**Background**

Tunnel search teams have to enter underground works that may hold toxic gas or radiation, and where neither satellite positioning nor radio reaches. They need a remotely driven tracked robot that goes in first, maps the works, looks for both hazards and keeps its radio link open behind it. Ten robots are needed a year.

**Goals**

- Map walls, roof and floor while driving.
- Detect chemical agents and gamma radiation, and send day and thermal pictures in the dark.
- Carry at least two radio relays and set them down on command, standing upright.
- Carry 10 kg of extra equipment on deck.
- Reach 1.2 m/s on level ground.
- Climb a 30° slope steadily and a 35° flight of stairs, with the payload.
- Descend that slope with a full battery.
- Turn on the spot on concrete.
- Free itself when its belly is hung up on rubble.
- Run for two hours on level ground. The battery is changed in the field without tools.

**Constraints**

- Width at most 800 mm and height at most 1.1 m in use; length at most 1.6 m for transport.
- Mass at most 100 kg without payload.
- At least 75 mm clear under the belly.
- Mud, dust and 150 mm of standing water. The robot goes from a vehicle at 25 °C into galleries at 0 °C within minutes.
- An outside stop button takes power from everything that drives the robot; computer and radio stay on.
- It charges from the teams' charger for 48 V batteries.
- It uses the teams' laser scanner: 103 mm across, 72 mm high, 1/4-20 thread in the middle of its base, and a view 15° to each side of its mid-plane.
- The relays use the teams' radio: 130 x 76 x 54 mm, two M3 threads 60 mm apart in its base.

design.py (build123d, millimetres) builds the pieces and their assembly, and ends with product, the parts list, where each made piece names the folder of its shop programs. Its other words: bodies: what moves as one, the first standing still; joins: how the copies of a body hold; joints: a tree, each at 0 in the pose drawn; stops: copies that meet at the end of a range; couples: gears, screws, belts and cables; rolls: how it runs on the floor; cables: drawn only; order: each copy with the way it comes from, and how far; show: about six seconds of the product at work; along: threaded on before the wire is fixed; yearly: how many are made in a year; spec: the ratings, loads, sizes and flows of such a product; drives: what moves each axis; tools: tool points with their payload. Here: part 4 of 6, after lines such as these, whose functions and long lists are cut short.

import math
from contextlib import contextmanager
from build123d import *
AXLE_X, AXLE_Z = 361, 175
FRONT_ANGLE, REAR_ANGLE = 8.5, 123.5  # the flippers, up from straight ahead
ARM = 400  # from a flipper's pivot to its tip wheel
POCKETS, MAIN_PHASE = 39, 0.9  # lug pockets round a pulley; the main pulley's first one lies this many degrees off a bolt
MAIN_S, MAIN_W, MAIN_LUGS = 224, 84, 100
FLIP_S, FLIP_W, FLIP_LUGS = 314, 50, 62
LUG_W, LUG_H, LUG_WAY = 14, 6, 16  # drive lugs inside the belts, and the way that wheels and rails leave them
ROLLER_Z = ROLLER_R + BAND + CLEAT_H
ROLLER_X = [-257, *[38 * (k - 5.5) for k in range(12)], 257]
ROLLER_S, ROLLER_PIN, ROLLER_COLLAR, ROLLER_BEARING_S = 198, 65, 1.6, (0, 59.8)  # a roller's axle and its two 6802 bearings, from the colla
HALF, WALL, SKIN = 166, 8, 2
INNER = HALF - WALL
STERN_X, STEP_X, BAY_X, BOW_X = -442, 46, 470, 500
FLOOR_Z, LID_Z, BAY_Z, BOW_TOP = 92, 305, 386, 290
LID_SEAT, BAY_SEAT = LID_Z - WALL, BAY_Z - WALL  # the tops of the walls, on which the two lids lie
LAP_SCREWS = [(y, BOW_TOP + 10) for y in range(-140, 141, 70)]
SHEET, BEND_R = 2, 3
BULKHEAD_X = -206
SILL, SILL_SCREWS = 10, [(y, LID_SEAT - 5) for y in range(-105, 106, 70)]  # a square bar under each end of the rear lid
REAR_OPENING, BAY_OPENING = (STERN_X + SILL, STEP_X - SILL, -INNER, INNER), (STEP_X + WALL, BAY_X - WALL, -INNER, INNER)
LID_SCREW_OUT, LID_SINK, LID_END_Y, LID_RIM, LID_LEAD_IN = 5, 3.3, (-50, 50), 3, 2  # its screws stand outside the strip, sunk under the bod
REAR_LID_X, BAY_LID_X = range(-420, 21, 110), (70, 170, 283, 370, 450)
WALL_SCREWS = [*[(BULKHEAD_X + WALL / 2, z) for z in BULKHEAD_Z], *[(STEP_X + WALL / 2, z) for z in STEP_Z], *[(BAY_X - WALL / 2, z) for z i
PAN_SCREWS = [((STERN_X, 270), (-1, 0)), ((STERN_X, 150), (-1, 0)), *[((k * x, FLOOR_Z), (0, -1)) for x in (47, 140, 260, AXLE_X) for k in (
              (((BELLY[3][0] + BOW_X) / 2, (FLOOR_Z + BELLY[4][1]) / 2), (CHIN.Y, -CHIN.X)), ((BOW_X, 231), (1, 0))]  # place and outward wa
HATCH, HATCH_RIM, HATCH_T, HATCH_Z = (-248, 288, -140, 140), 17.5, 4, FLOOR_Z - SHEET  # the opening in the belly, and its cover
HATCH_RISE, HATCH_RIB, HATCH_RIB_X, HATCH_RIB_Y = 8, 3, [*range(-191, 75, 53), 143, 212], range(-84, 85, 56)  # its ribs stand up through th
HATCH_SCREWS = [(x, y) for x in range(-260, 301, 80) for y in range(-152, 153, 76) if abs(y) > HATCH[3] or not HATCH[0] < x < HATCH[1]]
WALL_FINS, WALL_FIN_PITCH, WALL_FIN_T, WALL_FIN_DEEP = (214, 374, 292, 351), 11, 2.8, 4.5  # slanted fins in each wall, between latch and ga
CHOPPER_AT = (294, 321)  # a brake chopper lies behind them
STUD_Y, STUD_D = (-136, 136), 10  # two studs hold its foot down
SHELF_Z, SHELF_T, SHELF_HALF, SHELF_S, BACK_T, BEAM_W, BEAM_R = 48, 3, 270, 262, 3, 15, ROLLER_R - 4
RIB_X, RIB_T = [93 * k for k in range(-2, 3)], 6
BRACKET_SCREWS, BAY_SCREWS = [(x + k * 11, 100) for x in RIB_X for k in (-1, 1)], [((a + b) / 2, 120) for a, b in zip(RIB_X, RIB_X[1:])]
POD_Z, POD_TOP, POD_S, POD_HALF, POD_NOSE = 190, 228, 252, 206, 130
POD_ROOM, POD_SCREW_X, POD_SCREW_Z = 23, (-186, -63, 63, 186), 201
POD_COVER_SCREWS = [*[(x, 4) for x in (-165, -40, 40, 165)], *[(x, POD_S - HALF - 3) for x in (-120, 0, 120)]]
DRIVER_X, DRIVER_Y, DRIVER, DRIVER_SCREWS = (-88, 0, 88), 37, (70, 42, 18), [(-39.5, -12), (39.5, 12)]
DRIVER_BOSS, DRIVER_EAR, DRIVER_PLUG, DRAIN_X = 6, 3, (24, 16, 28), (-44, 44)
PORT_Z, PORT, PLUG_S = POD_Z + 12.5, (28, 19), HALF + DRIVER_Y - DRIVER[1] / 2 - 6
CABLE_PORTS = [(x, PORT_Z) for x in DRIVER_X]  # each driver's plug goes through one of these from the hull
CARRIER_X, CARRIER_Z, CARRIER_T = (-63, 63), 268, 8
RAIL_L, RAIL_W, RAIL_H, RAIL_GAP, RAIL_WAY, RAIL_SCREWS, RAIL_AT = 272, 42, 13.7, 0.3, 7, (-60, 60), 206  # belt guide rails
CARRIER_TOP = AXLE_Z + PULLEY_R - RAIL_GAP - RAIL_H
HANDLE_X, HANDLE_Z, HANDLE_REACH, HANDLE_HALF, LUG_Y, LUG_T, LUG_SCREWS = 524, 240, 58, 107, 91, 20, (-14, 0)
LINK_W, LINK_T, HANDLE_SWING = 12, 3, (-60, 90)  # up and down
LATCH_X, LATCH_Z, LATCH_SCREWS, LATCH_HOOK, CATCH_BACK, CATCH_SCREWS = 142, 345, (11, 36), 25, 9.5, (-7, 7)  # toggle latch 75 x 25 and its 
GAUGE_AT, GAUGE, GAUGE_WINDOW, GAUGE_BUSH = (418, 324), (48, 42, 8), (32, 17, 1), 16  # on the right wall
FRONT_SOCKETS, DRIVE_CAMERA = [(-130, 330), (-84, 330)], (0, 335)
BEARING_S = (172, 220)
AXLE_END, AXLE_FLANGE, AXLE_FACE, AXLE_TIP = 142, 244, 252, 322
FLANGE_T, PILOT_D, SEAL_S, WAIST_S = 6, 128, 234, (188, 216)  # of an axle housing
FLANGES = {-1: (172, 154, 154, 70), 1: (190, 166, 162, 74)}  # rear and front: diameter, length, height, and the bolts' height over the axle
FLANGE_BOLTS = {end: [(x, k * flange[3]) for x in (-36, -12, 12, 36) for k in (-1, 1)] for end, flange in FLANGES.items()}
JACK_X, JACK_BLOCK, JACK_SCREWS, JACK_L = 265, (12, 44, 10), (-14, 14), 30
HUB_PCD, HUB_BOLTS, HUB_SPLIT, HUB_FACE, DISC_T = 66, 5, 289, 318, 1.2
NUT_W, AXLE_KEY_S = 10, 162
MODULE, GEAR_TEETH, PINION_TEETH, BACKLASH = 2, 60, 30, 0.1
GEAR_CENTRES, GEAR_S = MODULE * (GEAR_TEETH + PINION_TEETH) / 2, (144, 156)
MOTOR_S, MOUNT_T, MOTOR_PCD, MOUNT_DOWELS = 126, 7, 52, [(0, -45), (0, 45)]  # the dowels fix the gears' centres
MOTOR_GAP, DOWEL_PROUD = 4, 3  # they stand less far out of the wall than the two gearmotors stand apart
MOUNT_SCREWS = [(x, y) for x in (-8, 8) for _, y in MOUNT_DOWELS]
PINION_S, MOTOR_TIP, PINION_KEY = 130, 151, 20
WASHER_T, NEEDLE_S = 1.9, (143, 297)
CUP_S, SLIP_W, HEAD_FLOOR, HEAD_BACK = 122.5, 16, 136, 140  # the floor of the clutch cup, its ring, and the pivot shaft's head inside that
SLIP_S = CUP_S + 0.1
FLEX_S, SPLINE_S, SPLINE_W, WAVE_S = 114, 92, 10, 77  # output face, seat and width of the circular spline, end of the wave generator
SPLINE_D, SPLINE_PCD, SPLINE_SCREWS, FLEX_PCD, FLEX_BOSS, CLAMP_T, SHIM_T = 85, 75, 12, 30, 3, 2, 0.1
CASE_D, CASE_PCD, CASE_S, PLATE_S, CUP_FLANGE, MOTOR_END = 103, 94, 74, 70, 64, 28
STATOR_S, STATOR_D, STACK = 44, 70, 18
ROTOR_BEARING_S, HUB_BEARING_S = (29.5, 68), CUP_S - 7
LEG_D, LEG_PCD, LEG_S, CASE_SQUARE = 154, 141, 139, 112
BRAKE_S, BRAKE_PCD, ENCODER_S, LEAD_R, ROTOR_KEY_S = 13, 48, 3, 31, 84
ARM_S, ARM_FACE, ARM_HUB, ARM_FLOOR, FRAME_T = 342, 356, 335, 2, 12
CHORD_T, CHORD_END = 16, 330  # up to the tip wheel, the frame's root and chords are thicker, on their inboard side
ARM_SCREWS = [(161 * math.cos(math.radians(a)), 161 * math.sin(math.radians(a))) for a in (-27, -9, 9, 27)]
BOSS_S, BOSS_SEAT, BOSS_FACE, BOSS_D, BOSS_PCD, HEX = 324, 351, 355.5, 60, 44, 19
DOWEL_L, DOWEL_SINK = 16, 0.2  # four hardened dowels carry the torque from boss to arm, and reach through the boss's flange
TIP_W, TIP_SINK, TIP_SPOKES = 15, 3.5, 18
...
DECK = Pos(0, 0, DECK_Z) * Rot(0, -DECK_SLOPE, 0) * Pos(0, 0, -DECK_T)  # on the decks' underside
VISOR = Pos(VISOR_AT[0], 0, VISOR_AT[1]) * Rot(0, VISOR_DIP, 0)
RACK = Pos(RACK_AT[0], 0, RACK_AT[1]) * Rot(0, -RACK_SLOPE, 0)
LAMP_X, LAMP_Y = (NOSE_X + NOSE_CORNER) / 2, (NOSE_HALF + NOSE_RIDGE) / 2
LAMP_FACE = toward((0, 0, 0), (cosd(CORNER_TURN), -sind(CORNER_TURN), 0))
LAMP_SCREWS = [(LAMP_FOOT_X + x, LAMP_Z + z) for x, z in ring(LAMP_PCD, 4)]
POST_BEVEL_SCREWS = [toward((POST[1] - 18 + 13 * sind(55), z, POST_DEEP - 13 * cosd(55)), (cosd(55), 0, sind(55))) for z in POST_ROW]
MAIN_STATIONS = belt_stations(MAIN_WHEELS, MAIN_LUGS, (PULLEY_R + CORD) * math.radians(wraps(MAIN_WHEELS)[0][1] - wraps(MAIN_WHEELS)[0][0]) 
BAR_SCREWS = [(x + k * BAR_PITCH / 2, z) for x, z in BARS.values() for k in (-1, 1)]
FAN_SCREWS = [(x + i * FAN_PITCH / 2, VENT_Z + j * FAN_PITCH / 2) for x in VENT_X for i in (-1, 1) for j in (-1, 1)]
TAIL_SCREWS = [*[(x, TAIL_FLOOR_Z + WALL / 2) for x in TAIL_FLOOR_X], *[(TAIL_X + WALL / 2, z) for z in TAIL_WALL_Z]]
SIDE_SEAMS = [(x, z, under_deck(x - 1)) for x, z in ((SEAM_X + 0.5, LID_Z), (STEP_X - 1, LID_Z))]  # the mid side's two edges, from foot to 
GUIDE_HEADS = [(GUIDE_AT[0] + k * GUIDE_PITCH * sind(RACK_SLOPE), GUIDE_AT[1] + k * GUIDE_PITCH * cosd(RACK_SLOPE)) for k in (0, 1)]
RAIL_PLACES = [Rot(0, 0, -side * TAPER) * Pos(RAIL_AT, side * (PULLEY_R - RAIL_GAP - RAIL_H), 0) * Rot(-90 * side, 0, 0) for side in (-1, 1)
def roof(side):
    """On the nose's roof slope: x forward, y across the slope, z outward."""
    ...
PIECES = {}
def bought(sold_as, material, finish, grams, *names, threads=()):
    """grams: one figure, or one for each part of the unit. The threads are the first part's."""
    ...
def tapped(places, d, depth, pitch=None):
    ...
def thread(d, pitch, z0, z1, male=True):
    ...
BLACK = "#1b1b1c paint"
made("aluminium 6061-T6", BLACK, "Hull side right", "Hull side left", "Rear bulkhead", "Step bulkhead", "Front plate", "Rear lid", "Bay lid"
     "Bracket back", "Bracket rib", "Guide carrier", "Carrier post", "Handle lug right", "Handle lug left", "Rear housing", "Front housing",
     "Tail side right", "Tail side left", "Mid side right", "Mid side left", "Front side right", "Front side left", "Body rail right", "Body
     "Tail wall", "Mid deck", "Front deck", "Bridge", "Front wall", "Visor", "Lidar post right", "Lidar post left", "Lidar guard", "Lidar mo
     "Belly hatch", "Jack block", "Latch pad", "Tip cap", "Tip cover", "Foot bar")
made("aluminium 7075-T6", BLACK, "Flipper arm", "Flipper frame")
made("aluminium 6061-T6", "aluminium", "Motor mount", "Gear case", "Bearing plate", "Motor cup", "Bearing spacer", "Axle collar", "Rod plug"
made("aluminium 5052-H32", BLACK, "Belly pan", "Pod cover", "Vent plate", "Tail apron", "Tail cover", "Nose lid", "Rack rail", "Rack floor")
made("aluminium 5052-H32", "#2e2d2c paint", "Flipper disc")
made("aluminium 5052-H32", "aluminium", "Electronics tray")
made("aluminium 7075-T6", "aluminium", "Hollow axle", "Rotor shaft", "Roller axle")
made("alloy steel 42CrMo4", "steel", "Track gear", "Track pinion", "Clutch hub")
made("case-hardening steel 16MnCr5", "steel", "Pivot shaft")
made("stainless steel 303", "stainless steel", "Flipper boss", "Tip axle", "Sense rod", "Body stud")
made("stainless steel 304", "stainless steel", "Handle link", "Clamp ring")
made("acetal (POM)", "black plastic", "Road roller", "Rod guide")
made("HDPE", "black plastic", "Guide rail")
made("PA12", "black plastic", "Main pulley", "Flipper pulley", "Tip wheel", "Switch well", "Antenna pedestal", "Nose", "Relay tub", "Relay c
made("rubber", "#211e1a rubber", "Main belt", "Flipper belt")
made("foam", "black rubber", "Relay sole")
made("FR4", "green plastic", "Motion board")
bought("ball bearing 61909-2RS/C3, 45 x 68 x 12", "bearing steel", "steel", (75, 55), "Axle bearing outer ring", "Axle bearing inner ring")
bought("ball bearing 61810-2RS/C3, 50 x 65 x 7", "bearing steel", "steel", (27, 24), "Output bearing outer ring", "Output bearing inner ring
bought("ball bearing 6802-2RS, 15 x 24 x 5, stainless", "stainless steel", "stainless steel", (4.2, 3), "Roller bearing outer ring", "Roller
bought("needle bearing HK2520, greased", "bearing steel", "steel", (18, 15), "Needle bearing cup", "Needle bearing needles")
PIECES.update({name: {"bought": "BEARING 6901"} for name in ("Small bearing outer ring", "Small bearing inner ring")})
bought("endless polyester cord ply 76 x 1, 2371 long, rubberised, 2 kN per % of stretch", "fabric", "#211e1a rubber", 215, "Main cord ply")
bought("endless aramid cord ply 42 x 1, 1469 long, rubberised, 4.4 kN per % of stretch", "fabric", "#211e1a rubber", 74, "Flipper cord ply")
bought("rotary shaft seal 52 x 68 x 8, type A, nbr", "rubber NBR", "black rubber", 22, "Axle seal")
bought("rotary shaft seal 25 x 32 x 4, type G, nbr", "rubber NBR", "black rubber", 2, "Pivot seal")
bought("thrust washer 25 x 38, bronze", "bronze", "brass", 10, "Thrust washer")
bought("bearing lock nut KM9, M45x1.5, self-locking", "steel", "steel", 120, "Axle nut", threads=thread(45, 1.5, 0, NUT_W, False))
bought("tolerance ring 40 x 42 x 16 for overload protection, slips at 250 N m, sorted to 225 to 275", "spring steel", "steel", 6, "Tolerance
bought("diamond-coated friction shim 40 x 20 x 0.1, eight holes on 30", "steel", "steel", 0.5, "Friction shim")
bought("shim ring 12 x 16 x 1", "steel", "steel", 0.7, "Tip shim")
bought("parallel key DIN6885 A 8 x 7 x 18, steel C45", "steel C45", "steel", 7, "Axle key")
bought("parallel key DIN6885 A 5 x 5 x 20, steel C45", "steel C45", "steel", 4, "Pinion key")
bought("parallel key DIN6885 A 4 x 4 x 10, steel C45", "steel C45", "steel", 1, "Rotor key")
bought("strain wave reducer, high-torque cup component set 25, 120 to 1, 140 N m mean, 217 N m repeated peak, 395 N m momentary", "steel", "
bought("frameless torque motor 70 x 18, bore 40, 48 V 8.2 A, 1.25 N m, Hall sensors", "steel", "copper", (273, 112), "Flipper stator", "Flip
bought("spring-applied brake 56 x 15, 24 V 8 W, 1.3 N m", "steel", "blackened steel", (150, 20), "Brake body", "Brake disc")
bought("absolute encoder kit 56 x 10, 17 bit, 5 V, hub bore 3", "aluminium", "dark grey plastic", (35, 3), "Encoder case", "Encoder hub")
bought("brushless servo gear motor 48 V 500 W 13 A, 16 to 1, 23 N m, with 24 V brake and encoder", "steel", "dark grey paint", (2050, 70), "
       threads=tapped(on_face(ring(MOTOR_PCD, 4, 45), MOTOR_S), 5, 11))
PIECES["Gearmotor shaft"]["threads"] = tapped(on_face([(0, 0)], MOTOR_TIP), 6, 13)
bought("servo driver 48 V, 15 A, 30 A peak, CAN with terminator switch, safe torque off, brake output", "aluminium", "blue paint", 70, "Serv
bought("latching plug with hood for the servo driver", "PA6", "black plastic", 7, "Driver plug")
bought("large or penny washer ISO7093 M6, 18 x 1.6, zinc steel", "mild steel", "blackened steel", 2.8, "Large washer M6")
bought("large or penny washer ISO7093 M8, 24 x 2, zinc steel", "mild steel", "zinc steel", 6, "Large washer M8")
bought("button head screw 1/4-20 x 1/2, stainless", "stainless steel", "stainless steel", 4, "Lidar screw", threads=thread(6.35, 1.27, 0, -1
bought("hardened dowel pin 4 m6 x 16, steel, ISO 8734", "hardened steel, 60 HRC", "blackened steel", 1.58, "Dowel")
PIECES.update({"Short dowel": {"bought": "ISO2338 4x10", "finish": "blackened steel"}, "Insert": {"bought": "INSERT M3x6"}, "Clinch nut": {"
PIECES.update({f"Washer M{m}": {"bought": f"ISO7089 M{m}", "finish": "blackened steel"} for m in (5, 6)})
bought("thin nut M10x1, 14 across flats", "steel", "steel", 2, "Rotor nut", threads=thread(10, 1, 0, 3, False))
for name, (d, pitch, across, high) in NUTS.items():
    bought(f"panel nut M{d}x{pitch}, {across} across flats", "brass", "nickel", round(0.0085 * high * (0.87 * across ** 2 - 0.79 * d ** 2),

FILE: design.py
bought("brass standoff M3 x 10, tapped through", "brass", "brass", 1.7, "Standoff", threads=thread(3, 0.5, 0, BOARD_LIFT, False))
bought("vibration mount 15 x 15 M4, stud and tapped hole", "steel", "black rubber", 7, "Tray damper", threads=thread(4, 0.7, 0, -6) + tapped(on_face([(0, 0)], DAMPER_H), 4, 5))
bought("lithium-ion battery pack 48 V 20 Ah, 100 A peak, with protection board, thermistor, flange, grip and blind-mate plug", "aluminium", "blue plastic", 5600, "Battery")
bought("blind-mate battery socket 100 A 72 V, with two signal contacts", "PA6", "black plastic", 50, "Battery socket", threads=tapped([toward((STEP_X, y, z), X) for y, z in SOCKET_SCREWS], 4, 8))
bought("blind-mate panel socket, 48 contacts: 4 of 20 A, 3 shielded Ethernet, signal", "PA6", "grey plastic", 45, "Dock socket")
bought("blind-mate floating plug, 48 contacts: 4 of 20 A, 3 shielded Ethernet, signal", "PA6", "grey plastic", 65, "Dock plug",
       threads=tapped(on_face([(BARS["Dock plug"][0], y) for y in BAR_HOLES], BARS["Dock plug"][1] + BAR_H / 2, -1), 4, 7))
bought("knurled thumb screw DIN 653 M5 x 16, stainless", "stainless steel", "stainless steel", 12, "Thumb screw", threads=thread(5, 0.8, 0, -16))
bought("blind self-clinching nut M5, closed end, stainless", "stainless steel", "stainless steel", 4, "Blind nut", threads=thread(5, 0.8, -7, 6, False))
for name, sold_as, finish, grams in (
        ("Brake chopper", "brake chopper 48 V with resistor and thermal cut-out at 90 C, clamps at 57 V, for parallel use, 300 W on a plate, 900 W for 5 s", "aluminium", 150),
        ("Media converter", "media converter 12 V 4 W, two single-fibre ports to Ethernet", "grey paint", 110),
        ("Lidar interface", "lidar interface box, sensor cable to Ethernet and fused 12 V", "black plastic", 50),
        ("Power module", "solid-state power distribution module 12 V 20 A, 20 switched and dimmed outputs, CAN", "black plastic", 190),
        ("Fuse holder", "fuse block 58 V with one 80 A, one 15 A and two 10 A fuses", "black plastic", 65),
        ("Contactor", "sealed contactor 100 A 72 V with precharge resistor and auxiliary contact, coil 24 V 3 W", "black plastic", 190), ("Bus block", "two-pole distribution block 100 A with two 30 A and two 15 A fuses", "grey plastic", 90),
        ("Inertial unit", "inertial measurement unit 12 V 1 W, CAN", "orange paint", 60), ("Converter 24 V", "DC converter 48 V to 24 V 5 A", "aluminium", 180),
        ("Converter 12 V", "DC converter 48 V to 12 V 15 A", "aluminium", 200), ("Gas detector", "chemical agent detector 12 V 3 W", "olive plastic", 650),
        ("Radiation detector", "gamma spectrometer 12 V 2 W", "grey paint", 450), ("Network switch", "Ethernet switch 12 V 6 W, 16 ports", "grey paint", 250),
        ("Mesh radio", "mesh radio 12 V 20 W, six antenna ports", "olive paint", 550), ("Computer", "embedded computer 12 V 60 W, Ethernet and two CAN ports", "dark grey paint", 1100)):
    bought(sold_as, "aluminium", finish, grams, name, threads=tapped(on_face(unit_screws(name, False), 0, -1), 4, 8))
bought("puck lidar 103 x 72, 16 channels, 12 V 8 W", "aluminium", "#3c3d40 paint", (790, 40), "Lidar body", "Lidar window", threads=tapped(on_face([(0, 0)], 0, -1), 6.35, 9, 1.27))
PIECES["Lidar window"].update(material="PC", finish="#1f5582 plastic")
bought("thermal camera 640 x 512, 12 V 2 W", "aluminium", BLACK, 110, "Thermal camera")
bought("day camera, low light, 12 V 2 W", "aluminium", BLACK, 80, "Day camera")
bought("panel camera M22, wide angle, 12 V 1 W", "aluminium", BLACK, 45, "Drive camera", threads=thread(22, 1.5, 0, -40))
bought("LED lamp 54, 12 V 10 W, side foot", "aluminium", BLACK, (130, 10), "Lamp body", "Lamp lens",
       threads=tapped([toward((x - LAMP_X, LAMP_Y - NOSE_HALF + NOSE_WALL, z - LAMP_Z), -Y) for x, z in LAMP_SCREWS], 4, 6.5))
PIECES["Lamp lens"].update(material="PC", finish="#e8dcc0 plastic")
bought("axial fan 80 x 80 x 25, 12 V 2 W, 64 m3/h, M4 inserts", "PBT-GF30", "black plastic", 75, "Fan", threads=tapped(on_face(ring(FAN_PITCH * math.sqrt(2), 4, 45), 0), 4, FAN_T))
bought("fan filter mesh 80", "brass", "#8a7a5e paint", 8, "Filter mesh")
bought("emergency stop button 22 mm, 30 mm head, twist release, 2 NC", "PA6", "grey plastic", (14, 9, 4, 28), "Stop button body", "Stop button head", "Stop button nut", "Stop button contacts",
       threads=thread(22, 1.5, 0, -13))
PIECES["Stop button nut"]["threads"] = thread(22, 1.5, -SKIN - 6, -SKIN, False)
PIECES["Stop button body"]["finish"] = "yellow plastic"
PIECES["Stop button head"]["finish"] = "red plastic"
for name, sold_as, finish in (("Service socket", "8 pins", "blackened steel"), ("Tether socket", "single-mode fibre", "gold"), ("Deck socket", "charge and data", "nickel")):
    bought(f"circular panel connector M16 with cap, {sold_as}", "brass", finish, 35, name, threads=thread(16, 1, 0, -16))
bought("sealed battery gauge 48 V 0.1 W, 48 x 42, bush M16", "PA6", "black plastic", (20, 1), "Gauge body", "Gauge window", threads=thread(GAUGE_BUSH, 1, 0, -GAUGE_BUSH))
PIECES["Gauge window"].update(material="PC", finish="#8f8468 plastic")
for name in ("Gland", "Hose gland"):
    bought("cable gland M16 x 1.5, cable 5 to 9 mm, IP68", "PA6", "black plastic", 8, name, threads=thread(16, 1.5, 0, -8))

bought("screw-in membrane breather M12x1.5 with O-ring, ePTFE, IP68, 4 l/min at 7 kPa", "PA6", "black plastic", 2, "Breather", threads=thread(BREATHER_D, 1.5, 0, -10))
bought("circular panel connector M8 with cap, 2 pins, 3 A", "brass", "blackened steel", 7, "Charge socket", threads=thread(8, 0.5, 0, -12))
bought("split push-in grommet 10 x 3", "rubber EPDM", "black rubber", 0.6, "Small grommet")
bought("split push-in cable bush 16 x 6, 8 long", "rubber EPDM", "black rubber", 2, "Post grommet")
for name, grams in (("Hatch cord", 10), ("Battery cord", 5), ("Well cord", 4), ("Flange cord", 3)):
    bought("O-ring cord 2.5, silicone, joined to a loop", "silicone", "black rubber", grams, name)
for name in ("Seam strip", "Rear side strip", "Front side strip"):
    bought("self-adhesive sealing strip 4 x 1.25, EPDM", "rubber EPDM", "black rubber", 2, name)
for name in ("Rear lid strip", "Bay lid strip"):
    bought("self-adhesive closed-cell foam strip 3 x 2, EPDM", "foam", "black rubber", 2, name)
bought("rubber washer 11.6 x 20 x 7, EPDM", "rubber EPDM", "black rubber", 1.7, "Friction washer")
bought("cable sleeve 6.5 x 5, silicone", "silicone", "black rubber", 0.2, "Lead sleeve")
bought("sealed toggle switch M12, DPST, 10 A", "brass", "nickel", 30, "Main switch", threads=thread(12, 1, 0, 12))
bought("sealed toggle switch M6, SPST, 3 A", "brass", "nickel", 5, "Relay switch", threads=thread(6, 0.75, 0, 6))
bought("mast antenna 2.4 GHz, 220 long, with spring foot and N bulkhead base", "plastic", "black plastic", 90, "Mast", threads=thread(16, 1, 0, -10))
bought("stub antenna with SMA bulkhead base", "plastic", "black plastic", 14, "Stub antenna", threads=thread(6, 0.75, 0, -7))
bought("gooseneck antenna 2.4 GHz with SMA bulkhead base", "plastic", "black plastic", 45, "Whip", threads=thread(6, 0.75, 0, -7))
bought("gooseneck antenna 2.4 GHz with SMA bulkhead base, bent", "plastic", "black plastic", 45, "Bent whip", threads=thread(6, 0.75, 0, -7))
bought("satellite positioning antenna 96 x 14", "plastic", "#e9dfc2 plastic", 110, "Disc antenna")
bought("riveted toggle latch 75 x 25 with wire bail, screws 25 apart, zinc steel, 750 N", "steel", "zinc steel", 26.7, "Toggle latch")
bought("catch plate for toggle latch 75, 25 wide, zinc steel, 1000 N", "steel", "zinc steel", 4.6, "Catch plate")
bought("linear servo 12 V, 10 mm stroke, 20 N, self-locking", "plastic", "#3a2420 plastic", (32, 5), "Latch servo", "Latch pin")
bought("mesh relay radio with its own protected lithium battery, 7.2 V, and charger, sealed IP67", "aluminium", "olive paint", 420, "Relay radio", threads=tapped(on_face([(u, 0) for u in RADIO_SCREWS], 0, -1), 3, 8))
bought("foam grip tube 62 x 12", "foam", "#23211f rubber", 60, "Handle pad")


# ---------------------------------------------------------------- Where the pieces go, in the order of assembly
# Every screw and nut on a machine thread goes in with thread locker, which also seals its hole.
# The hull's fixed seams, its sills, the pods and the rear flanges are laid in a non-setting sealant; whatever is opened or shifted in service has a cord or strip.

PLACES, BODIES, JOINS, ORDER = {}, {"hull": []}, [], []
BENCH = [ORDER]  # the steps of the groups that are being built
JOINTS, COUPLES, DRIVES, WHEELS, DRIVERS = [], [], [], [], {}
SIDES = {-1: "right", 1: "left"}
SCREWS = {"button": "ISO7380 M", "cap": "ISO4762 M", "hex": "ISO4017 M", "countersunk": "ISO10642 M", "tapping": "TAPPING "}
HERE = Location()


def axis_of(place, along=Z):
    return (place * Pos(along)).position - place.position


def listed(vector):
    return [round(v, 6) for v in vector]


def new(name, place, body="hull"):
    PLACES.setdefault(name, []).append(place)
    copy = f"{name}-{len(PLACES[name])}"
    BODIES.setdefault(body, []).append(copy)
    return copy


def step(copies, way=Z, travel=0, **how):
    if not BENCH[-1]:
        how = {}
    elif not how:
        how = {"from": listed(way), "travel": travel}
    BENCH[-1].append({"put": copies, **how})


def put(name, place, way, travel, body="hull", on=None, by=None):
    """One copy, which comes from the side that way points to, and may be joined to another."""
    copy = new(name, place, body)
    step([copy], way, travel)
    if on:
        JOINS.append([copy, on, by])
    return copy


def put_unit(parts, place, way, travel):
    """The parts of one bought unit, each with its body."""
    copies = [new(name, place, body) for name, body in parts]
    step(copies, way, travel)
    return copies


def put_all(name, places, travel, body="hull", via=()):
    """Copies that each come along their own z, after the moves via; those that come the same way share a step."""
    ways = {}
    for place in places:
        ways.setdefault(tuple(round(v, 5) + 0 for v in axis_of(place)), []).append(new(name, place, body))
    for way, copies in ways.items():
        step(copies, way, travel, **({"path": [listed(move) for move in (Vector(way) * travel, *via)]} if via else {}))
    return [copy for copies in ways.values() for copy in copies]


def screws(kind, m, length, places, body="hull", bright=False, via=()):
    name = f"{'stainless ' * bright}{kind} screw ".capitalize() + f"{'M' * (kind != 'tapping')}{m}x{length}"
    PIECES[name] = {"bought": f"{SCREWS[kind]}{m}x{length}", "finish": "stainless steel" if bright else "blackened steel"}
    put_all(name, places, length + 2, body, via)


def on(frame, points, z, way=1):
    return [frame * place for place in on_face(points, z, way)]


def panel_piece(name, place, thick, nut):
    """Goes through its hole from the front, and takes a nut behind."""
    copy = put(name, place, axis_of(place), 50)
    put_all(nut, [place * Pos(0, 0, -thick) * Rot(180, 0, 0)], 45)
    return copy


@contextmanager
def group(name, way, travel, first=()):
    """Built aside; it leaves its place by the moves first, and then along way."""
    BENCH.append([])
    yield
    ORDER.append({"group": name, "steps": BENCH.pop()})
    step(["@" + name], way, travel, **({"path": [listed(move) for move in (*first, way * travel)]} if first else {}))


def hinge(name, carrier, place, **more):
    JOINTS.append({"name": name, "type": "hinge", "on": carrier, "moves": name, "at": listed(place.position), "axis": [0, 1, 0], **more})


def flank(side, x=0, z=0, s=0):
    """On a side of the robot: y up, z outward."""
    return Location(Plane((x, side * s, z), x_dir=X * -side, z_dir=Y * side))


def on_flank(side, points, s, way=1):
    return [toward((x, side * s, z), Y * side * way) for x, z in points]


def across(x):
    """For plates that stand across the robot."""
    return Location(Plane.YZ.offset(x))


class Corner:
    def __init__(self, end, side):
        self.end, self.side, self.out = end, side, Y * side
        self.name = f"{'front' if end > 0 else 'rear'} {SIDES[side]}"
        self.axle, self.flipper, self.rotor, self.tip = (f"{self.name} {link}" for link in ("axle", "flipper", "rotor", "tip"))
        self.angle = 90 + side * (90 - (FRONT_ANGLE if end > 0 else REAR_ANGLE))
        self.fixed = flank(side, end * AXLE_X, AXLE_Z)
        self.turned = self.fixed * Rot(0, 0, self.angle)


CORNERS = {(end, side): Corner(end, side) for side in SIDES for end in (-1, 1)}


def bearing(kind, place, way, travel, outer_body, inner_body, seat=None, shaft=None):
    rings = put_unit([(f"{kind} bearing outer ring", outer_body), (f"{kind} bearing inner ring", inner_body)], place, way, travel)
    JOINS.extend([ring_, other, "press"] for ring_, other in zip(rings, (seat, shaft)) if other)
    return rings


def key_place(frame, d, depth, s):
    return frame * Location(Plane((d / 2 - depth, 0, s), x_dir=Z, z_dir=X))


def fit_axle(c):
    """The housing with its hollow axle; gear, nut and pivot shaft follow from the inner end."""
    housing = put("Front housing" if c.end > 0 else "Rear housing", c.fixed, c.out, 0)
    _, inner = bearing("Axle", c.fixed * Pos(0, 0, BEARING_S[1]), c.out, 30, "hull", c.axle, housing)
    put("Axle seal", c.fixed * Pos(0, 0, SEAL_S), c.out, 15, on=housing, by="press")
    axle = put("Hollow axle", c.turned, c.out, 110, c.axle, inner, "press")
    put("Bearing spacer", c.turned * Pos(0, 0, BEARING_S[0] + 12), -c.out, 85, c.axle)
    bearing("Axle", c.fixed * Pos(0, 0, BEARING_S[0]), -c.out, 50, "hull", c.axle, housing, axle)
    for s, way in zip(NEEDLE_S, (-c.out, c.out)):
        cup, _ = put_unit([("Needle bearing cup", c.axle), ("Needle bearing needles", c.flipper)], c.turned * Pos(0, 0, s), way, 30)
        JOINS.append([cup, axle, "press"])
    put("Pivot seal", c.turned * Pos(0, 0, AXLE_TIP - 4.5), c.out, 10, c.axle, axle, "press")
    if c.end < 0:
        step([new("Axle key", key_place(c.turned, 45, 4, AXLE_KEY_S), c.axle)], path=[listed(axis_of(c.turned, X) * 4.2), listed(c.out * -35)])
    c.gear = put("Track gear", c.turned, -c.out, 40, c.axle) if c.end < 0 else put("Axle collar", c.turned * Pos(0, 0, AXLE_END + NUT_W), -c.out, 40, c.axle)
    put("Axle nut", c.turned * Pos(0, 0, AXLE_END), -c.out, 20, c.axle)
    hinge(c.axle, "hull", c.fixed * Pos(0, 0, MAIN_S))
    with group(f"{c.name} pivot unit", -c.out, 225):
        c.shaft = put("Pivot shaft", c.turned, c.out, 0, c.flipper)
        plug = put("Rod plug", c.turned * Pos(0, 0, HEAD_FLOOR), -c.out, 40, c.flipper, c.shaft, "glue")
        c.rod = put("Sense rod", c.turned, -c.out, 40, c.flipper, plug, "glue")
        put("Thrust washer", c.turned * Pos(0, 0, HEAD_BACK), c.out, 220, c.flipper)
        c.slip = put("Tolerance ring", c.turned * Pos(0, 0, SLIP_S), -c.out, 140, c.flipper, c.shaft, "press")


def fit_flipper_drive(c):
    """Gear case, strain wave set (packed with its grease), motor, brake and encoder, one after the other over the sense rod."""
    with group(f"{c.name} gear case", -c.out, 165):  # pressed on by the floor of its hub, up to the shaft's end
        case = put("Gear case", c.fixed, c.out, 0)
        _, inner = bearing("Output", c.fixed * Pos(0, 0, HUB_BEARING_S), c.out, 55, "hull", c.flipper, case)
        hub = put("Clutch hub", c.turned, c.out, 60, c.flipper, inner, "press")
        put("Friction shim", c.turned * Pos(0, 0, FLEX_S), -c.out, 45, c.flipper)  # with it the eight screws hold 500 N m
        flexspline = put("Flexspline", c.turned, -c.out, 45, c.flipper)
        put("Clamp ring", c.turned * Pos(0, 0, FLEX_S - FLEX_BOSS - CLAMP_T), -c.out, 40, c.flipper)
        screws("cap", 6, 12, on(c.turned, ring(FLEX_PCD, 8), FLEX_S - FLEX_BOSS - CLAMP_T, -1), c.flipper)
        put("Circular spline", c.fixed, -c.out, 25)
        screws("cap", 4, 16, on(c.fixed, ring(SPLINE_PCD, SPLINE_SCREWS), SPLINE_S - SPLINE_W, -1))
    JOINS.append([c.slip, hub, "press"])  # a slip clutch between hard, ground seats: at least 15% over the drive's peak, and 30% under the reducer's momentary rating
    screws("cap", 6, 16, on(c.fixed, ring(LEG_PCD, 4, 45), HALF + FLANGE_T))
    with group(f"{c.name} motor", -c.out, 100):
        cup = put("Motor cup", c.fixed, c.out, 0)
        put("Lead sleeve", c.fixed * Pos(0, LEAD_R, MOTOR_END), -c.out, 10, on=cup, by="press")
        stator = put("Flipper stator", c.fixed, c.out, 35, on=cup, by="glue")
        with group(f"{c.name} rotor unit", c.out, 60):
            shaft = put("Rotor shaft", c.fixed, c.out, 0, c.rotor)
            rotor = put("Flipper rotor", c.fixed, c.out, 60, c.rotor, shaft, "glue")
            rear_ring, _ = bearing("Small", c.fixed * Pos(0, 0, ROTOR_BEARING_S[0]), -c.out, 25, "hull", c.rotor, shaft=shaft)
        JOINS.append([rear_ring, cup, "glue"])  # retaining compound, so that it finds its own depth
        with group(f"{c.name} motor lid", c.out, 35):
            plate = put("Bearing plate", c.fixed, c.out, 0)
            bearing("Small", c.fixed * Pos(0, 0, ROTOR_BEARING_S[1]), -c.out, 10, "hull", c.rotor, plate, shaft)
        put_all("Rotor key", [key_place(c.fixed, 11, 2.5, ROTOR_KEY_S)], 50, c.rotor)
        wave = put("Wave generator", c.fixed, c.out, 25, c.rotor)
        put("Rotor nut", c.fixed * Pos(0, 0, SPLINE_S), c.out, 10, c.rotor)
    screws("cap", 4, 20, on(c.fixed, ring(CASE_PCD, 4, 45), CUP_FLANGE, -1))
    brake, _ = put_unit([("Brake body", "hull"), ("Brake disc", c.rotor)], c.fixed, -c.out, 30)
    put("Rod guide", c.fixed, -c.out, 15, on=brake, by="press")
    JOINS.append([put_unit([("Encoder case", "hull"), ("Encoder hub", c.flipper)], c.fixed, -c.out, 15)[1], c.rod, "glue"])  # a removable retaining compound
    screws("button", 3, 30, on(c.fixed, ring(BRAKE_PCD, 3, 30), ENCODER_S, -1))
    hinge(c.flipper, "hull", c.fixed * Pos(0, 0, FLIP_S), range=[-180, 180])  # the controller keeps the two flippers of one side apart
    hinge(c.rotor, "hull", c.fixed * Pos(0, 0, STATOR_S))
    COUPLES.append({"follows": c.rotor, "drive": c.flipper, "ratio": -120, "between": [wave, flexspline], "unit": True})
    DRIVES.append({"joint": c.flipper, "by": [stator, rotor], "rated": 100, "peak": 195, "speed": 30, "brake": True})


def fit_corner(c):
    """Axle and flipper drive are built on the bench, and go into the hull as one unit, from outside. A front unit slides on its cord to tension the main belt,
    with pulleys and flipper left on: a ring spanner reaches its bolts through the gap between hull and track, and a key its jack screw from under the pod."""
    if c.end > 0:
        put("Flange cord", c.fixed * Pos(0, 0, HALF), c.out, 10)
    with group(f"{c.name} corner", c.out, 175):
        fit_axle(c)
        fit_flipper_drive(c)
    put_all("Washer M5", on(c.fixed, FLANGE_BOLTS[c.end], HALF + FLANGE_T), 10)
    screws("hex", 5, 16, on(c.fixed, FLANGE_BOLTS[c.end], HALF + FLANGE_T + 1))
    if c.end > 0:
        put("Jack block", flank(c.side, JACK_X, AXLE_Z, HALF), c.out, 20)
        screws("button", 5, 16, on_flank(c.side, [(JACK_X, AXLE_Z + v) for v in JACK_SCREWS], HALF + JACK_BLOCK[2]))
        screws("cap", 5, JACK_L, [toward((AXLE_X - FLANGES[1][1] / 2 - JACK_L, c.side * (HALF + JACK_BLOCK[2] / 2), AXLE_Z), -X)])


def fit_track_drive(c):
    """The gearmotor beside a rear axle. Pinion and gear run open in the hull, greased. Under the rear lid it comes out alone: inward off its dowels,
    forward out of mesh, and up. A ring spanner reaches its four screws behind the pulley."""
    body, toward_motor = f"{SIDES[c.side]} pinion", 90 + 90 * c.side
    frame = flank(c.side, GEAR_CENTRES - AXLE_X, AXLE_Z)
    shaft = frame * Rot(0, 0, toward_motor + 180 + 180 / PINION_TEETH - (c.angle - toward_motor) * GEAR_TEETH / PINION_TEETH)
    with group(f"{SIDES[c.side]} track drive", Z, 190, first=[c.out * -(DOWEL_PROUD + MOTOR_GAP) / 2, X * 8]):
        put("Motor mount", frame, c.out, 0)
        motor = [new("Gearmotor case", frame), new("Gearmotor shaft", shaft, body)]
        step(motor, -c.out, 30)
        screws("button", 5, 16, on(frame, ring(MOTOR_PCD, 4, 45), MOTOR_S + MOUNT_T))
        key = key_place(shaft, 14, 3, (PINION_S + MOTOR_TIP) / 2)
        step([new("Pinion key", key, body)], path=[listed(axis_of(key) * 4), listed(c.out * 25)])
        pinion = put("Track pinion", shaft, c.out, 25, body)
        put("Large washer M6", shaft * Pos(0, 0, MOTOR_TIP + 0.2), c.out, 10, body)
        screws("button", 6, 12, [shaft * Pos(0, 0, MOTOR_TIP + 1.8)], body)
    screws("hex", 5, 16, on(frame, MOUNT_SCREWS, HALF))
    hinge(body, "hull", frame * Pos(0, 0, GEAR_S[0]))
    COUPLES.append({"follows": body, "drive": c.axle, "ratio": -GEAR_TEETH / PINION_TEETH, "between": [pinion, c.gear]})
    DRIVES.append({"joint": c.axle, "by": motor, "rated": 44, "peak": 70, "speed": 540, "brake": True})


def fit_pod(side):
    pod = Pos(0, side * HALF, POD_Z) * Rot(0, 0, 90 - 90 * side)
    with group(f"{SIDES[side]} pod", Y * side, 30):
        put("Driver pod", pod, Z, 0)
        drivers = put_all("Servo driver", [pod * Pos(x * side, DRIVER_Y, POD_ROOM) * Rot(180, 0, 0) for x in DRIVER_X], 30)
        screws("button", 3, 8, on(pod, [(x + u, DRIVER_Y + v) for x in DRIVER_X for u, v in DRIVER_SCREWS], POD_ROOM - DRIVER_BOSS - DRIVER_EAR, -1))
        put("Pod cover", pod * Pos(0, 0, -1.5), -Z, 10)
        screws("button", 3, 8, on(pod, POD_COVER_SCREWS, -1.5, -1))
    screws("button", 4, 16, on_flank(side, [(x, POD_SCREW_Z) for x in POD_SCREW_X], INNER, -1))
    DRIVERS[side] = drivers


def plug_drivers(side):
    """From inside the hull, through the ports; the pods stay shut."""
    plugs = put_all("Driver plug", [flank(-side, x, z, -PLUG_S) for x, z in CABLE_PORTS], 35)
    JOINS.extend([plug_, driver, "press"] for plug_, driver in zip(plugs, DRIVERS[side]))


def fit_side_wall(side):
    with group(f"{SIDES[side]} wall", Y * side, 340):
        wall = put(f"Hull side {SIDES[side]}", flank(side, s=INNER), Z, 0)
        if side < 0:
            put_unit([("Gauge body", "hull"), ("Gauge window", "hull")], flank(side, *GAUGE_AT, HALF), Y * side, 20)
            put_all("Panel nut M16", on_flank(side, [GAUGE_AT], HALF - 1.5, -1), 20)
        JOINS.extend([dowel, wall, "press"] for dowel in put_all("Short dowel", on(flank(side, GEAR_CENTRES - AXLE_X, AXLE_Z), MOUNT_DOWELS, INNER - DOWEL_PROUD), 20))
        put("Brake chopper", flank(-side, *CHOPPER_AT, -INNER), Y * -side, 10)  # on heat paste
        screws("button", 4, 10, on_flank(side, unit_screws("Brake chopper"), HALF - WALL_FIN_DEEP))
        fit_pod(side)
    screws("button", 4, 10, [toward((x + u * SHEET, side * (HALF - WALL / 2), z + v * SHEET), (u, 0, v)) for (x, z), (u, v) in PAN_SCREWS])


def fit_units(names, top, under, length):
    """Stands bought units on the level top, and screws them from the level under."""
    for name in names:
        put(name, Pos(*UNITS[name][1], top), Z, 20)
    screws("button", 4, length, on_face([p for name in names for p in unit_screws(name)], under, -1))


def fit_handle():
    """It swings up for carrying, to a stop that leaves the fingers room, and stays where it is left by two rubber washers, squeezed 14%."""
    rod_at, grip_at = flank(-1, HANDLE_X, HANDLE_Z), flank(-1, HANDLE_X + HANDLE_REACH, HANDLE_Z)
    with group("handle unit", X, 30):
        put("Handle rod", rod_at, Z, 0, "handle")
        for side in SIDES:
            lug = put(f"Handle lug {SIDES[side]}", flank(side, HANDLE_X, HANDLE_Z, LUG_Y - LUG_T / 2), Y * side, 40)
            washer = put("Friction washer", flank(side, HANDLE_X, HANDLE_Z, (LUG_Y + LUG_T / 2 + HANDLE_HALF) / 2), Y * side, 15, "handle")
        with group("grip", X, 60):
            bar = put("Handle rod", grip_at, Z, 0, "handle")
            put("Handle pad", grip_at, Y, 220, "handle", bar, "glue")
        for side in SIDES:
            put("Handle link", flank(side, HANDLE_X + HANDLE_REACH / 2, HANDLE_Z, HANDLE_HALF), Y * side, 10, "handle")
            screws("button", 5, 12, on_flank(side, [(HANDLE_X, HANDLE_Z), (HANDLE_X + HANDLE_REACH, HANDLE_Z)], HANDLE_HALF + LINK_T), "handle")
    screws("button", 5, 10, [toward((BOW_X, side * LUG_Y, HANDLE_Z + z), -X) for side in SIDES for z in LUG_SCREWS])
    hinge("handle", "hull", rod_at, range=list(HANDLE_SWING), holds_by=[washer, lug])


def fit_hatch():
    """It comes off only in the workshop: fuses, board and plugs are reached from above, under the lids."""
    with group("hatch", -Z, 110):
        put("Belly hatch", Pos(0, 0, HATCH_Z), Z, 0)
        put("Hatch cord", Pos(0, 0, HATCH_Z), Z, 20)
        put_all("Tray damper", on_face(DAMPERS, HATCH_Z + HATCH_RISE), 10)
        with group("tray", Z, 30):
            put("Electronics tray", Pos(0, 0, TRAY_Z), Z, 0)
            fit_units(TRAY_UNITS, TRAY_Z + SHEET, TRAY_Z, 8)
            posts = [(BOARD_AT[0] + x, BOARD_AT[1] + y) for x, y in BOARD_SCREWS]
            put_all("Standoff", on_face(posts, TRAY_Z + SHEET), 20)
            screws("button", 3, 6, on_face(posts, TRAY_Z, -1))
            put("Motion board", Pos(*BOARD_AT, TRAY_Z + SHEET + BOARD_LIFT), Z, 60)
            screws("button", 3, 6, on_face(posts, TRAY_Z + SHEET + BOARD_LIFT + 1.6))
        screws("button", 4, 6, on_face(DAMPERS, TRAY_Z + SHEET))
    screws("countersunk", 4, 10, on_face(HATCH_SCREWS, HATCH_Z - HATCH_T, -1))


def fit_step_bulkhead():
    wall = across(STEP_X)
    with group("step bulkhead", Z, 300):
        put("Step bulkhead", wall, Z, 0)
        put("Battery socket", HERE, -X, 10)
        screws("button", 4, 10, on(wall, SOCKET_SCREWS, PAD_T))
        put("Media converter", wall * Pos(*UNITS["Media converter"][1], PAD_T), X, 10)
        screws("button", 4, 10, on(wall, unit_screws("Media converter"), 0, -1))
        put("Lid sill", Pos(STEP_X - SILL / 2, 0, LID_SEAT), -X, 10)
        screws("button", 3, 14, on(wall, SILL_SCREWS, WALL))
        put("Dock socket", HERE, -X, 25)
        screws("button", 4, 8, on(wall, DOCK_SCREWS, -4, -1))
        panel_piece("Breather", toward((STEP_X, *BREATHER_AT), -X), STEP_SKIN, "Breather nut")


def fit_lids():
    """They go on when everything in the hull is plugged, and their screws draw them down to the metal. The battery is then let in from above, without tools."""
    with group("rear lid", Z, 100, first=[Z * (WALL + 2), X * -10]):
        lid = put("Rear lid", Pos(0, 0, LID_SEAT), Z, 0)
        JOINS.extend([nut, lid, "press"] for nut in put_all("Blind nut", [Pos(x, y, LID_SEAT) * Rot(180, 0, 0) for x, y in BATTERY_SCREWS], 10))
        put("Rear lid strip", Pos(0, 0, LID_SEAT), -Z, 15, on=lid, by="glue")
        put_all("Body stud", on_face([(SEAM_X, y) for y in STUD_Y], LID_Z), 10)
        screws("cap", 4, 20, on_face([(SEAM_X, y) for y in STUD_Y], LID_Z + STUD_H))
        put("Battery cord", Pos(0, 0, LID_Z), Z, 20)
    with group("bay lid", Z, 20):
        lid = put("Bay lid", Pos(0, 0, BAY_SEAT), Z, 0)
        put("Bay lid strip", Pos(0, 0, BAY_SEAT), -Z, 15, on=lid, by="glue")
    screws("cap", 3, 10, on_face(lid_screws(REAR_OPENING, REAR_LID_X), LID_Z - LID_SINK) + on_face(lid_screws(BAY_OPENING, BAY_LID_X), BAY_Z - LID_SINK))
    put("Battery", HERE, Z, 280)
    put_all("Thumb screw", on_face(BATTERY_SCREWS, LID_Z + BATTERY_LID_T), 20)


def build_hull():
    pan = put("Belly pan", HERE, Z, 0)
    JOINS.extend([nut, pan, "press"] for nut in put_all("Clinch nut", on_face(HATCH_SCREWS, FLOOR_Z), 10))
    put("Lid sill", Pos(STERN_X + SILL / 2, 0, LID_SEAT) * Rot(0, 0, 180), X, 10)
    screws("button", 3, 8, on(across(STERN_X), SILL_SCREWS, -SHEET, -1))
    fit_handle()
    fit_side_wall(-1)
    put("Rear bulkhead", across(BULKHEAD_X), Z, 220)
    fit_step_bulkhead()
    with group("front plate", Z, 110):
        put("Front plate", across(BAY_X - WALL), Z, 0)
        for y, z in FRONT_SOCKETS:
            panel_piece("Tether socket", toward((BAY_X, y, z), X), WALL, "Panel nut M16")
        panel_piece("Drive camera", toward((BAY_X, *DRIVE_CAMERA), X), WALL, "Panel nut M22")
    screws("button", 3, 6, on(across(BAY_X), LAP_SCREWS, SHEET), bright=True)
    screws("button", 4, 16, on_flank(-1, WALL_SCREWS, HALF))
    fit_side_wall(1)
    screws("button", 4, 16, on_flank(1, WALL_SCREWS, HALF))
    for c in CORNERS.values():
        fit_corner(c)
    fit_hatch()
    for side in SIDES:
        fit_track_drive(CORNERS[-1, side])
        plug_drivers(side)
    fit_lids()

def fit_rollers(side, belt_name):
    """The bracket comes with its rollers, lifted over the belt's lugs."""
    out, rear = Y * side, CORNERS[-1, side]
    places = [flank(side, x, ROLLER_Z, ROLLER_S) for x in ROLLER_X]
    with group(f"{SIDES[side]} bracket", out, 130, first=[Z * (LUG_H + 1.5)]):
        shelf = put("Roller shelf", Pos(0, side * HALF, SHELF_Z) * Rot(0, 0, 90 - 90 * side), Z, 0)
        beam = put("Roller beam", flank(side, 0, ROLLER_Z, ROLLER_S - ROLLER_COLLAR), -Z, 10, on=shelf, by="weld")  # TIG, stitched
        back = put("Bracket back", flank(side, s=HALF), Z, 10, on=shelf, by="weld")
        for x in RIB_X:
            rib = put("Bracket rib", Location(Plane((x - side * RIB_T / 2, side * (HALF + BACK_T), SHELF_Z + SHELF_T), x_dir=out, z_dir=X * side)), Z, 95, on=shelf, by="weld")
            JOINS.append([rib, back, "weld"])
        JOINS.extend([axle, beam, "press"] for axle in put_all("Roller axle", places, 85))
        for k, place in enumerate(places):
            body = f"{SIDES[side]} roller {k + 1}"
            with group(body, out, 75):
                roller = put("Road roller", place, out, 0, body)
                for s, way in zip(ROLLER_BEARING_S, (-out, out)):
                    bearing("Roller", place * Pos(0, 0, s), way, 12, body, "hull", roller)
            hinge(body, "hull", place * Pos(0, 0, ROLLER_PIN / 2))
            COUPLES.append({"follows": body, "drive": rear.axle, "between": [roller, rear.pulley], "belt": belt_name})
        put_all("Large washer M6", [place * Pos(0, 0, ROLLER_PIN) for place in places], 10)
        screws("button", 6, 12, [place * Pos(0, 0, ROLLER_PIN + 1.6) for place in places])
    screws("button", 5, 10, on_flank(side, BRACKET_SCREWS, HALF + BACK_T))
    screws("button", 5, 10, on_flank(side, BAY_SCREWS, HALF + BACK_T), bright=True)


def fit_guide(side):
    spots = [(x, CARRIER_Z) for x in CARRIER_X]
    put_all("Carrier post", on_flank(side, spots, HALF), 20)
    with group(f"{SIDES[side]} guide", Y * side, 70, first=[Z * -RAIL_WAY]):  # it goes in under the belt's lugs
        put("Guide carrier", flank(side, s=MAIN_S - CARRIER_T / 2), Z, 0)
        rail = Pos(0, side * MAIN_S, CARRIER_TOP)
        put("Guide rail", rail, Z, 10)
        screws("countersunk", 4, 16, on(rail, [(x, 0) for x in RAIL_SCREWS], RAIL_H - RAIL_WAY))
    put_all("Washer M6", on_flank(side, spots, MAIN_S + CARRIER_T / 2), 10)
    screws("cap", 6, 70, on_flank(side, spots, MAIN_S + CARRIER_T / 2 + 1.6))


def pulley_turn(c):
    """Of the five ways in which a main pulley fits its bolts, the one in which its pockets take the belt's lugs."""
    lug = max((place.position for place in MAIN_STATIONS), key=lambda p: c.end * p.X)
    angle, pitch = math.degrees(math.atan2(lug.Y - AXLE_Z, -c.side * (lug.X - c.end * AXLE_X))), 360 / POCKETS
    return min(range(0, 360, 360 // HUB_BOLTS), key=lambda turn: abs((angle - c.angle - turn - MAIN_PHASE + pitch / 2) % pitch - pitch / 2))


def lay_belt(kind, place, body):
    """The belt is moulded over its ply, and then laid round the loose wheels."""
    name = f"{kind.lower()} belt {len(PLACES.get(f'{kind} belt', ())) + 1}"
    ply, loop = new(f"{kind} cord ply", place, body), new(f"{kind} belt", place, body)
    JOINS.append([loop, ply, "overmould"])
    ORDER.append({"group": name, "steps": [{"put": [ply]}, {"put": [loop], "from": listed(axis_of(place)), "travel": MAIN_W + 6}]})
    step(["@" + name], in_place="wound")
    return loop


def fit_tip(c, frame):
    """Covers, caps, shims, inner rings and spacer are clamped on the axle in one stack of metal, and each wheel lies between its cap and its cover."""
    tip = c.turned * Pos(ARM, 0, FLIP_S)
    halves = ((-1, tip * Rot(180, 0, 0)), (1, tip))
    hub = put("Tip hub", tip, c.out, 30, c.flipper, frame, "press")
    put("Tip spacer", tip, c.out, 30, c.tip)
    for way, half in halves:
        bearing("Small", half * Pos(0, 0, TIP_BEARING_S), c.out * way, 10, c.flipper, c.tip, hub)
    put("Tip axle", tip, -c.out, 50, c.tip)
    for way, half in halves:
        put("Tip shim", half * Pos(0, 0, TIP_END), c.out * way, 10, c.tip)
        put("Tip cap", half, c.out * way, 15, c.tip)
        wheel = put("Tip wheel", half * Pos(0, 0, LUG_WAY / 2 + TIP_W) * Rot(180, 0, 0), c.out * way, 20, c.tip)
        put("Tip cover", half * Pos(0, 0, TIP_CAP_S), c.out * way, 10, c.tip)
        screws("countersunk", 6, 16, [half * Pos(0, 0, TIP_CAP_S + 2 * TIP_LIP)], c.tip, True)
    hinge(c.tip, c.flipper, tip)
    return wheel


def fit_flipper(c):
    """The endless belt is laid round the loose frame and pulley on the bench, and goes on with them; then the frame is drawn out and clamped to the arm."""
    at = c.turned
    put_all("Hub sleeve", on(at, ring(HUB_PCD, HUB_BOLTS), AXLE_FACE), 70, c.axle)
    with group(f"{c.name} flipper unit", c.out, 90):
        frame = put("Flipper frame", at * Pos(0, 0, FLIP_S - FRAME_T / 2), c.out, 0, c.flipper)
        for place in RAIL_PLACES:
            rail = at * Pos(0, 0, FLIP_S) * place
            put_all("Guide rail", [rail], 10, c.flipper)
            screws("countersunk", 4, 16, on(rail, [(x, 0) for x in RAIL_SCREWS], RAIL_H - RAIL_WAY), c.flipper)
        wheel = fit_tip(c, frame)
        pulley = put("Flipper pulley", at, c.out, 75, c.axle)
        loop = lay_belt("Flipper", at * Pos(0, 0, FLIP_S), c.flipper)
    put("Flipper disc", at * Pos(0, 0, HUB_FACE), c.out, 45, c.axle)
    screws("cap", 6, 75, on(at, ring(HUB_PCD, HUB_BOLTS), HUB_FACE + DISC_T), c.axle)
    put("Thrust washer", at * Pos(0, 0, BOSS_S - WASHER_T), c.out, 40, c.flipper)
    with group(f"{c.name} arm", c.out, 45):
        arm = put("Flipper arm", at, c.out, 0, c.flipper)
        put("Flipper boss", at, c.out, 35, c.flipper)
        JOINS.extend([dowel, arm, "press"] for dowel in put_all("Dowel", on(at, ring(BOSS_PCD, 4, 45), BOSS_FACE - DOWEL_SINK - DOWEL_L), 20, c.flipper))
        screws("countersunk", 5, 14, on(at, ring(BOSS_PCD, 4), BOSS_FACE), c.flipper, True)
    put("Large washer M8", at * Pos(0, 0, BOSS_FACE), c.out, 10, c.flipper)
    screws("button", 8, 16, [at * Pos(0, 0, BOSS_FACE + 2)], c.flipper, True)
    past_track = [axis_of(at, X) * 60, c.out * -50]
    put_all("Large washer M6", on(at, ARM_SCREWS, FLIP_S + FRAME_T / 2 - CHORD_T, -1), 25, c.flipper, past_track)
    screws("cap", 6, 30, on(at, ARM_SCREWS, FLIP_S + FRAME_T / 2 - CHORD_T - 1.6, -1), c.flipper, via=past_track)
    COUPLES.append({"follows": c.tip, "drive": c.axle, "between": [wheel, pulley], "belt": loop})


def fit_tracks(side):
    """The endless belt is laid round its two loose pulleys, and goes on with them, slack; rollers and guide then fill it."""
    rear, front = CORNERS[-1, side], CORNERS[1, side]
    with group(f"{SIDES[side]} track", Y * side, 180):
        for c in (rear, front):
            c.pulley = put("Main pulley", c.turned * Rot(0, 0, pulley_turn(c)), c.out, 110, c.axle)
        loop = lay_belt("Main", flank(-1, s=-side * MAIN_S), "hull")
    WHEELS.append([rear.axle, rear.pulley])
    fit_rollers(side, loop)
    fit_guide(side)
    COUPLES.append({"follows": front.axle, "drive": rear.axle, "between": [front.pulley, rear.pulley], "belt": loop})
    for c in (rear, front):
        fit_flipper(c)


def fit_lidar(base, washer=0):
    under = base * Pos(0, 0, -CHEEK_T) * Rot(180, 0, 0)
    put_unit([("Lidar body", "hull"), ("Lidar window", "hull")], base, axis_of(base), 10)
    if washer:
        put_all("Large washer M6", [under], 15)
    put_all("Lidar screw", [under * Pos(0, 0, washer)], 15)


def fit_rack():
    for k, y in enumerate(RACK_Y):
        plate, inward = RACK * flank(-1, s=-y - RACK_T / 2), math.copysign(1, y - math.copysign(RELAY_Y, y))
        with group(f"rack plate {k + 1}", -X, 20):
            put("Rack plate", plate, Z, 0)
            screws("cap", 4, 6, on(plate, GUIDE_HEADS, RACK_T * (inward > 0), inward))
    screws("button", 3, 16, [toward((TAIL_X + WALL, y, z), X) for y in RACK_Y for z in RACK_SCREW_Z])
    put("Rack floor", RACK, -axis_of(RACK), 30)
    screws("button", 3, 8, on(RACK, [(u, y) for u in RACK_FLOOR_U for y in RACK_Y], RACK_FLOOR - SHEET, -1))
    put_all("Rack rail", [RACK * Pos(0, y, RACK_TOP) for y in RACK_Y], 10)
    screws("button", 3, 10, on(RACK, [(u, y) for u in RACK_RAIL_U for y in RACK_Y], RACK_TOP + 3), bright=True)


def build_relay(side):
    """A relay is pushed up its chamber from below, as far as the rails, and the latch pin goes in. Let go, it drops plumb and without turning,
    meets the ground on its heel, and rocks forward onto its sole; the robot then drives on, from round its whips."""
    body, latch, at = f"{SIDES[side]} relay", f"{SIDES[side]} latch", RACK * Pos(0, side * RELAY_Y, 0)
    up, switch, charge = axis_of(RACK), (WHIP_U, RELAY_SWITCH_Y), (WHIP_U, RELAY_CHARGE_Y)
    with group(body, -X, 260, first=[Z * -RELAY_DROP / 2]):
        tub = put("Relay tub", at, up, 0, body)
        put("Relay sole", at * Pos(0, 0, RELAY_FOOT - SOLE_T), -up, 10, body, tub, "glue")
        put("Relay radio", at * Pos(RADIO_U, 0, RELAY_FOOT + RELAY_WALL), up, 70, body)
        screws("countersunk", 3, 8, on(at, [(RADIO_U + u, 0) for u in RADIO_SCREWS], RELAY_FOOT, -1), body)
        with group(f"{body} cap", up, 20):
            put("Relay cap", at, up, 0, body)
            for y, name, turn in zip(WHIP_Y, *{-1: (("Whip", "Whip"), (0, 0)), 1: (("Bent whip", "Whip"), (180, 180))}[side]):
                put(name, at * Pos(WHIP_U, y, RELAY_TOP) * Rot(0, 0, turn), up, 15, body)
            put_all("Panel nut M6", on(at, [(WHIP_U, y) for y in WHIP_Y], RELAY_TOP - RELAY_WALL, -1), 55, body)
            put("Relay switch", at * Pos(*switch, RELAY_TOP - RELAY_WALL), -up, 65, body)
            put_all("Panel nut M6", on(at, [switch], RELAY_TOP), 20, body)
            put_all("Charge socket", on(at, [charge], RELAY_TOP), 20, body)
            put_all("Panel nut M8", on(at, [charge], RELAY_TOP - RELAY_WALL, -1), 55, body)
        screws("tapping", 2.9, 9.5, on(at, RELAY_SCREWS, RELAY_RIM - 3, -1), body)
    seat = RACK * flank(side, *PIN_AT, max(RACK_Y) + RACK_T / 2)
    servo = put_unit([("Latch servo", "hull"), ("Latch pin", latch)], seat, Y * side, 20)
    screws("button", 3, 8, on(seat, [(u, 0) for u in SERVO_SCREWS], 2))
    JOINTS.append({"name": latch, "type": "slide", "on": "hull", "moves": latch, "at": listed(seat.position), "axis": [0, side, 0], "range": [0, PIN_STROKE]})
    JOINTS.append({"name": body, "type": "slide", "on": "hull", "moves": body, "at": listed((at * Pos(GUIDE_AT[0], 0, GUIDE_AT[1])).position), "axis": [0, 0, -1], "range": [0, RELAY_DROP],
                   "comes_out": True, "after": {latch: PIN_STROKE}, "holds_by": [servo[1], tub]})
    DRIVES.append({"joint": latch, "by": servo, "rated": 20, "peak": 30, "speed": 15, "brake": True})


def side_screws(side, spots):
    dark = BAR_SCREWS[1::2] + TAIL_SCREWS[-2:]
    for bright in (False, True):
        screws("button", 4, 16, on_flank(side, [p for p in spots if (p in dark) != bright], HALF), bright=bright)


def bar_screws(x0, x1, bars=BARS):
    return [(x, z) for x, z in BAR_SCREWS if x0 < x < x1 and any(abs(x - u) < BAR_W and z == v for u, v in map(BARS.get, bars))]


def fit_tail_side(side):
    with group(f"{SIDES[side]} tail side", Y * side, 70):
        put(f"Tail side {SIDES[side]}", flank(side, s=BODY_IN), Z, 0)
        if side < 0:
            stop, = on_flank(side, [STOP_AT], BODY_IN + SKIN)
            put_unit([("Stop button body", "hull"), ("Stop button head", "hull")], stop, -Y, 55)
            put("Stop button nut", stop, Y, 20)
            put("Stop button contacts", stop, Y, 20)
            panel_piece("Service socket", on_flank(side, [SERVICE_AT], BODY_IN + SKIN)[0], SKIN, "Panel nut M16")


def fit_mid_side(side):
    out, hand = Y * side, SIDES[side]
    with group(f"{hand} mid side", out, 50):
        panel = put(f"Mid side {hand}", flank(side, s=BODY_IN), Z, 0)
        for name, (x, z0, z1), end in zip(("Rear side strip", "Front side strip"), SIDE_SEAMS, (-1, 1)):
            put(name, flank(side, x + end * STRIP_T / 2, (z0 + z1) / 2, HALF - DECK_T), X * end, 10, on=panel, by="glue")
        with group(f"{hand} vent", out, 35):
            put("Vent plate", flank(-1, s=-side * (HALF - SHEET / 2) - SHEET / 2), Z, 0)
            for x in VENT_X:
                put("Filter mesh", flank(side, x, VENT_Z, HALF - SHEET), -out, 10)
                put("Fan", flank(1, x, VENT_Z, side * (HALF - SHEET - 1 - FAN_T / 2) + FAN_T / 2), -out, 10)  # all blow from right to left, through the body
            screws("button", 4, 10, on_flank(side, FAN_SCREWS, HALF))
        screws("button", 3, 6, on_flank(side, VENT_SCREWS, HALF), bright=True)


def fit_front_side(side):
    out, hand = Y * side, SIDES[side]
    with group(f"{hand} front side", out, 20):
        put(f"Front side {hand}", flank(side, s=BODY_IN), Z, 0)
        with group(f"{hand} body rail", out, 20):
            put(f"Body rail {hand}", flank(side, s=HALF), Z, 0)
            catch = flank(side, LATCH_X - LATCH_HOOK, LATCH_Z, HALF + BODY_RAIL_T) * Rot(0, 0, 90 - 90 * side)
            put("Catch plate", catch, out, 10)
            screws("button", 4, 6, on(catch, [(CATCH_BACK, y) for y in CATCH_SCREWS], 1.2), bright=True)
        screws("button", 4, 12, on_flank(side, [(x, BODY_RAIL_Z) for x in BODY_RAIL_X], HALF + BODY_RAIL_T), bright=True)


def fit_bar(name):
    """A cross bar goes into its seat with the unit that it carries."""
    x, z = BARS[name]
    with group(f"{name.lower()} bar", Y, 340):
        put("Cross bar", Pos(x, 0, z), Z, 0)
        way = -1 if name in HUNG else 1
        put(name, Pos(x, 0, z - BAR_H / 2) * Rot(180, 0, 0) if name in HUNG else HERE, Z * way, 10)
        screws("button", 4, 14, on_face([(x, y) for y in BAR_HOLES], z - way * BAR_H / 2, -way))


def fit_post(side):
    with group(f"{SIDES[side]} post", Y * side, 20):
        post = put(f"Lidar post {SIDES[side]}", flank(side, s=HALF), Z, 0)
        put("Post grommet", Pos(LIDAR_X, side * (HALF + 11), SEAT_TOP), Z, 25, on=post, by="press")
        bevel = [toward((at.position.X, side * (HALF + at.position.Z), at.position.Y), (cosd(55), side * sind(55), 0)) for at in POST_BEVEL_SCREWS]
        screws("button", 3, 4, on_flank(side, POST_FACE_SCREWS, HALF + POST_DEEP) + bevel, bright=True)
    screws("button", 4, 16, on_flank(side, POST_SCREWS, BODY_IN, -1), via=[Z * 250])


def fit_side_lidar(side):
    out, hand = Y * side, SIDES[side]
    with group(f"{hand} lidar", -out, 90):
        mount = put("Lidar mount", flank(-1, LIDAR_X, LIDAR_Z, -side * (HALF - CHEEK_T / 2) - CHEEK_T / 2), Z, 0)
        base = flank(side, LIDAR_X, LIDAR_Z, HALF)
        JOINS.extend([dowel, mount, "press"] for dowel in put_all("Short dowel", on(base, LIDAR_PINS, -CHEEK_T), 15))
        fit_lidar(base)
    screws("button", 4, 12, on_flank(side, [(LIDAR_X + x, LIDAR_Z - CHEEK_DROP) for x in CHEEK_SCREWS[::2]], HALF - CHEEK_T, -1), bright=True)
    put("Lidar guard", flank(side, LIDAR_X, LIDAR_Z, HALF + POST_DEEP), out, 10)
    screws("button", 4, 12, on_flank(side, [(LIDAR_X + x, LIDAR_Z - CHEEK_DROP) for x in CHEEK_SCREWS], HALF + POST_DEEP + CHEEK_T), bright=True)


def fit_nose():
    with group("nose", X, 20):
        nose = put("Nose", HERE, Z, 0)
        put("Post grommet", Pos(*NOSE_BUSH, NOSE_TOP), Z, 12, on=nose, by="press")
        for side in SIDES:
            at = Pos(LAMP_X, side * LAMP_Y, LAMP_Z) * Rot(90 + 90 * side, 0, 0)
            step([new("Lamp body", at), new("Lamp lens", at * LAMP_FACE)], -axis_of(at * LAMP_FACE), 130)
            screws("button", 4, 8, on_flank(side, LAMP_SCREWS, NOSE_HALF), bright=True)
            lid = roof(side) * Pos(0, 0, NOSE_LID_T / 2) * Rot(90 + 90 * side, 0, 0) * Pos(0, 0, -NOSE_LID_T / 2)
            put("Nose lid", lid, axis_of(roof(side)), 10)
            screws("tapping", 2.9, 9.5, on(roof(side), [(x, -side * y) for x, y in NOSE_LID_SCREWS], NOSE_LID_T), bright=True)
        for name, y in zip(("Thermal camera", "Day camera"), NOSE_CAMERAS):
            at = Location(Plane((NOSE_X - CAMERA_SEAT, y, CAMERA_Z), x_dir=Z, z_dir=X))
            put(name, at, -X, 110)
            screws("tapping", 2.9, 9.5, on(at, [(-CAMERA_EARS, 0), (CAMERA_EARS, 0)], -2, -1), bright=True)
        fit_lidar(VISOR * Pos(0, 0, -NOSE_LIDAR_DROP) * Rot(0, 0, 90), 1.6)
    screws("tapping", 3.9, 16, [toward((BODY_X - WALL, y, z), -X) for y, z in NOSE_SCREWS])
    put("Visor", VISOR, X, 150)
    screws("button", 4, 16, [toward((BODY_X - WALL, y, VISOR_SCREW_Z), -X) for y in VISOR_SCREWS])


def deck_screws(spots):
    screws("button", 3, 10, on(DECK, [(x, side * (HALF - PANEL / 2)) for x in spots for side in SIDES], DECK_T), bright=True)
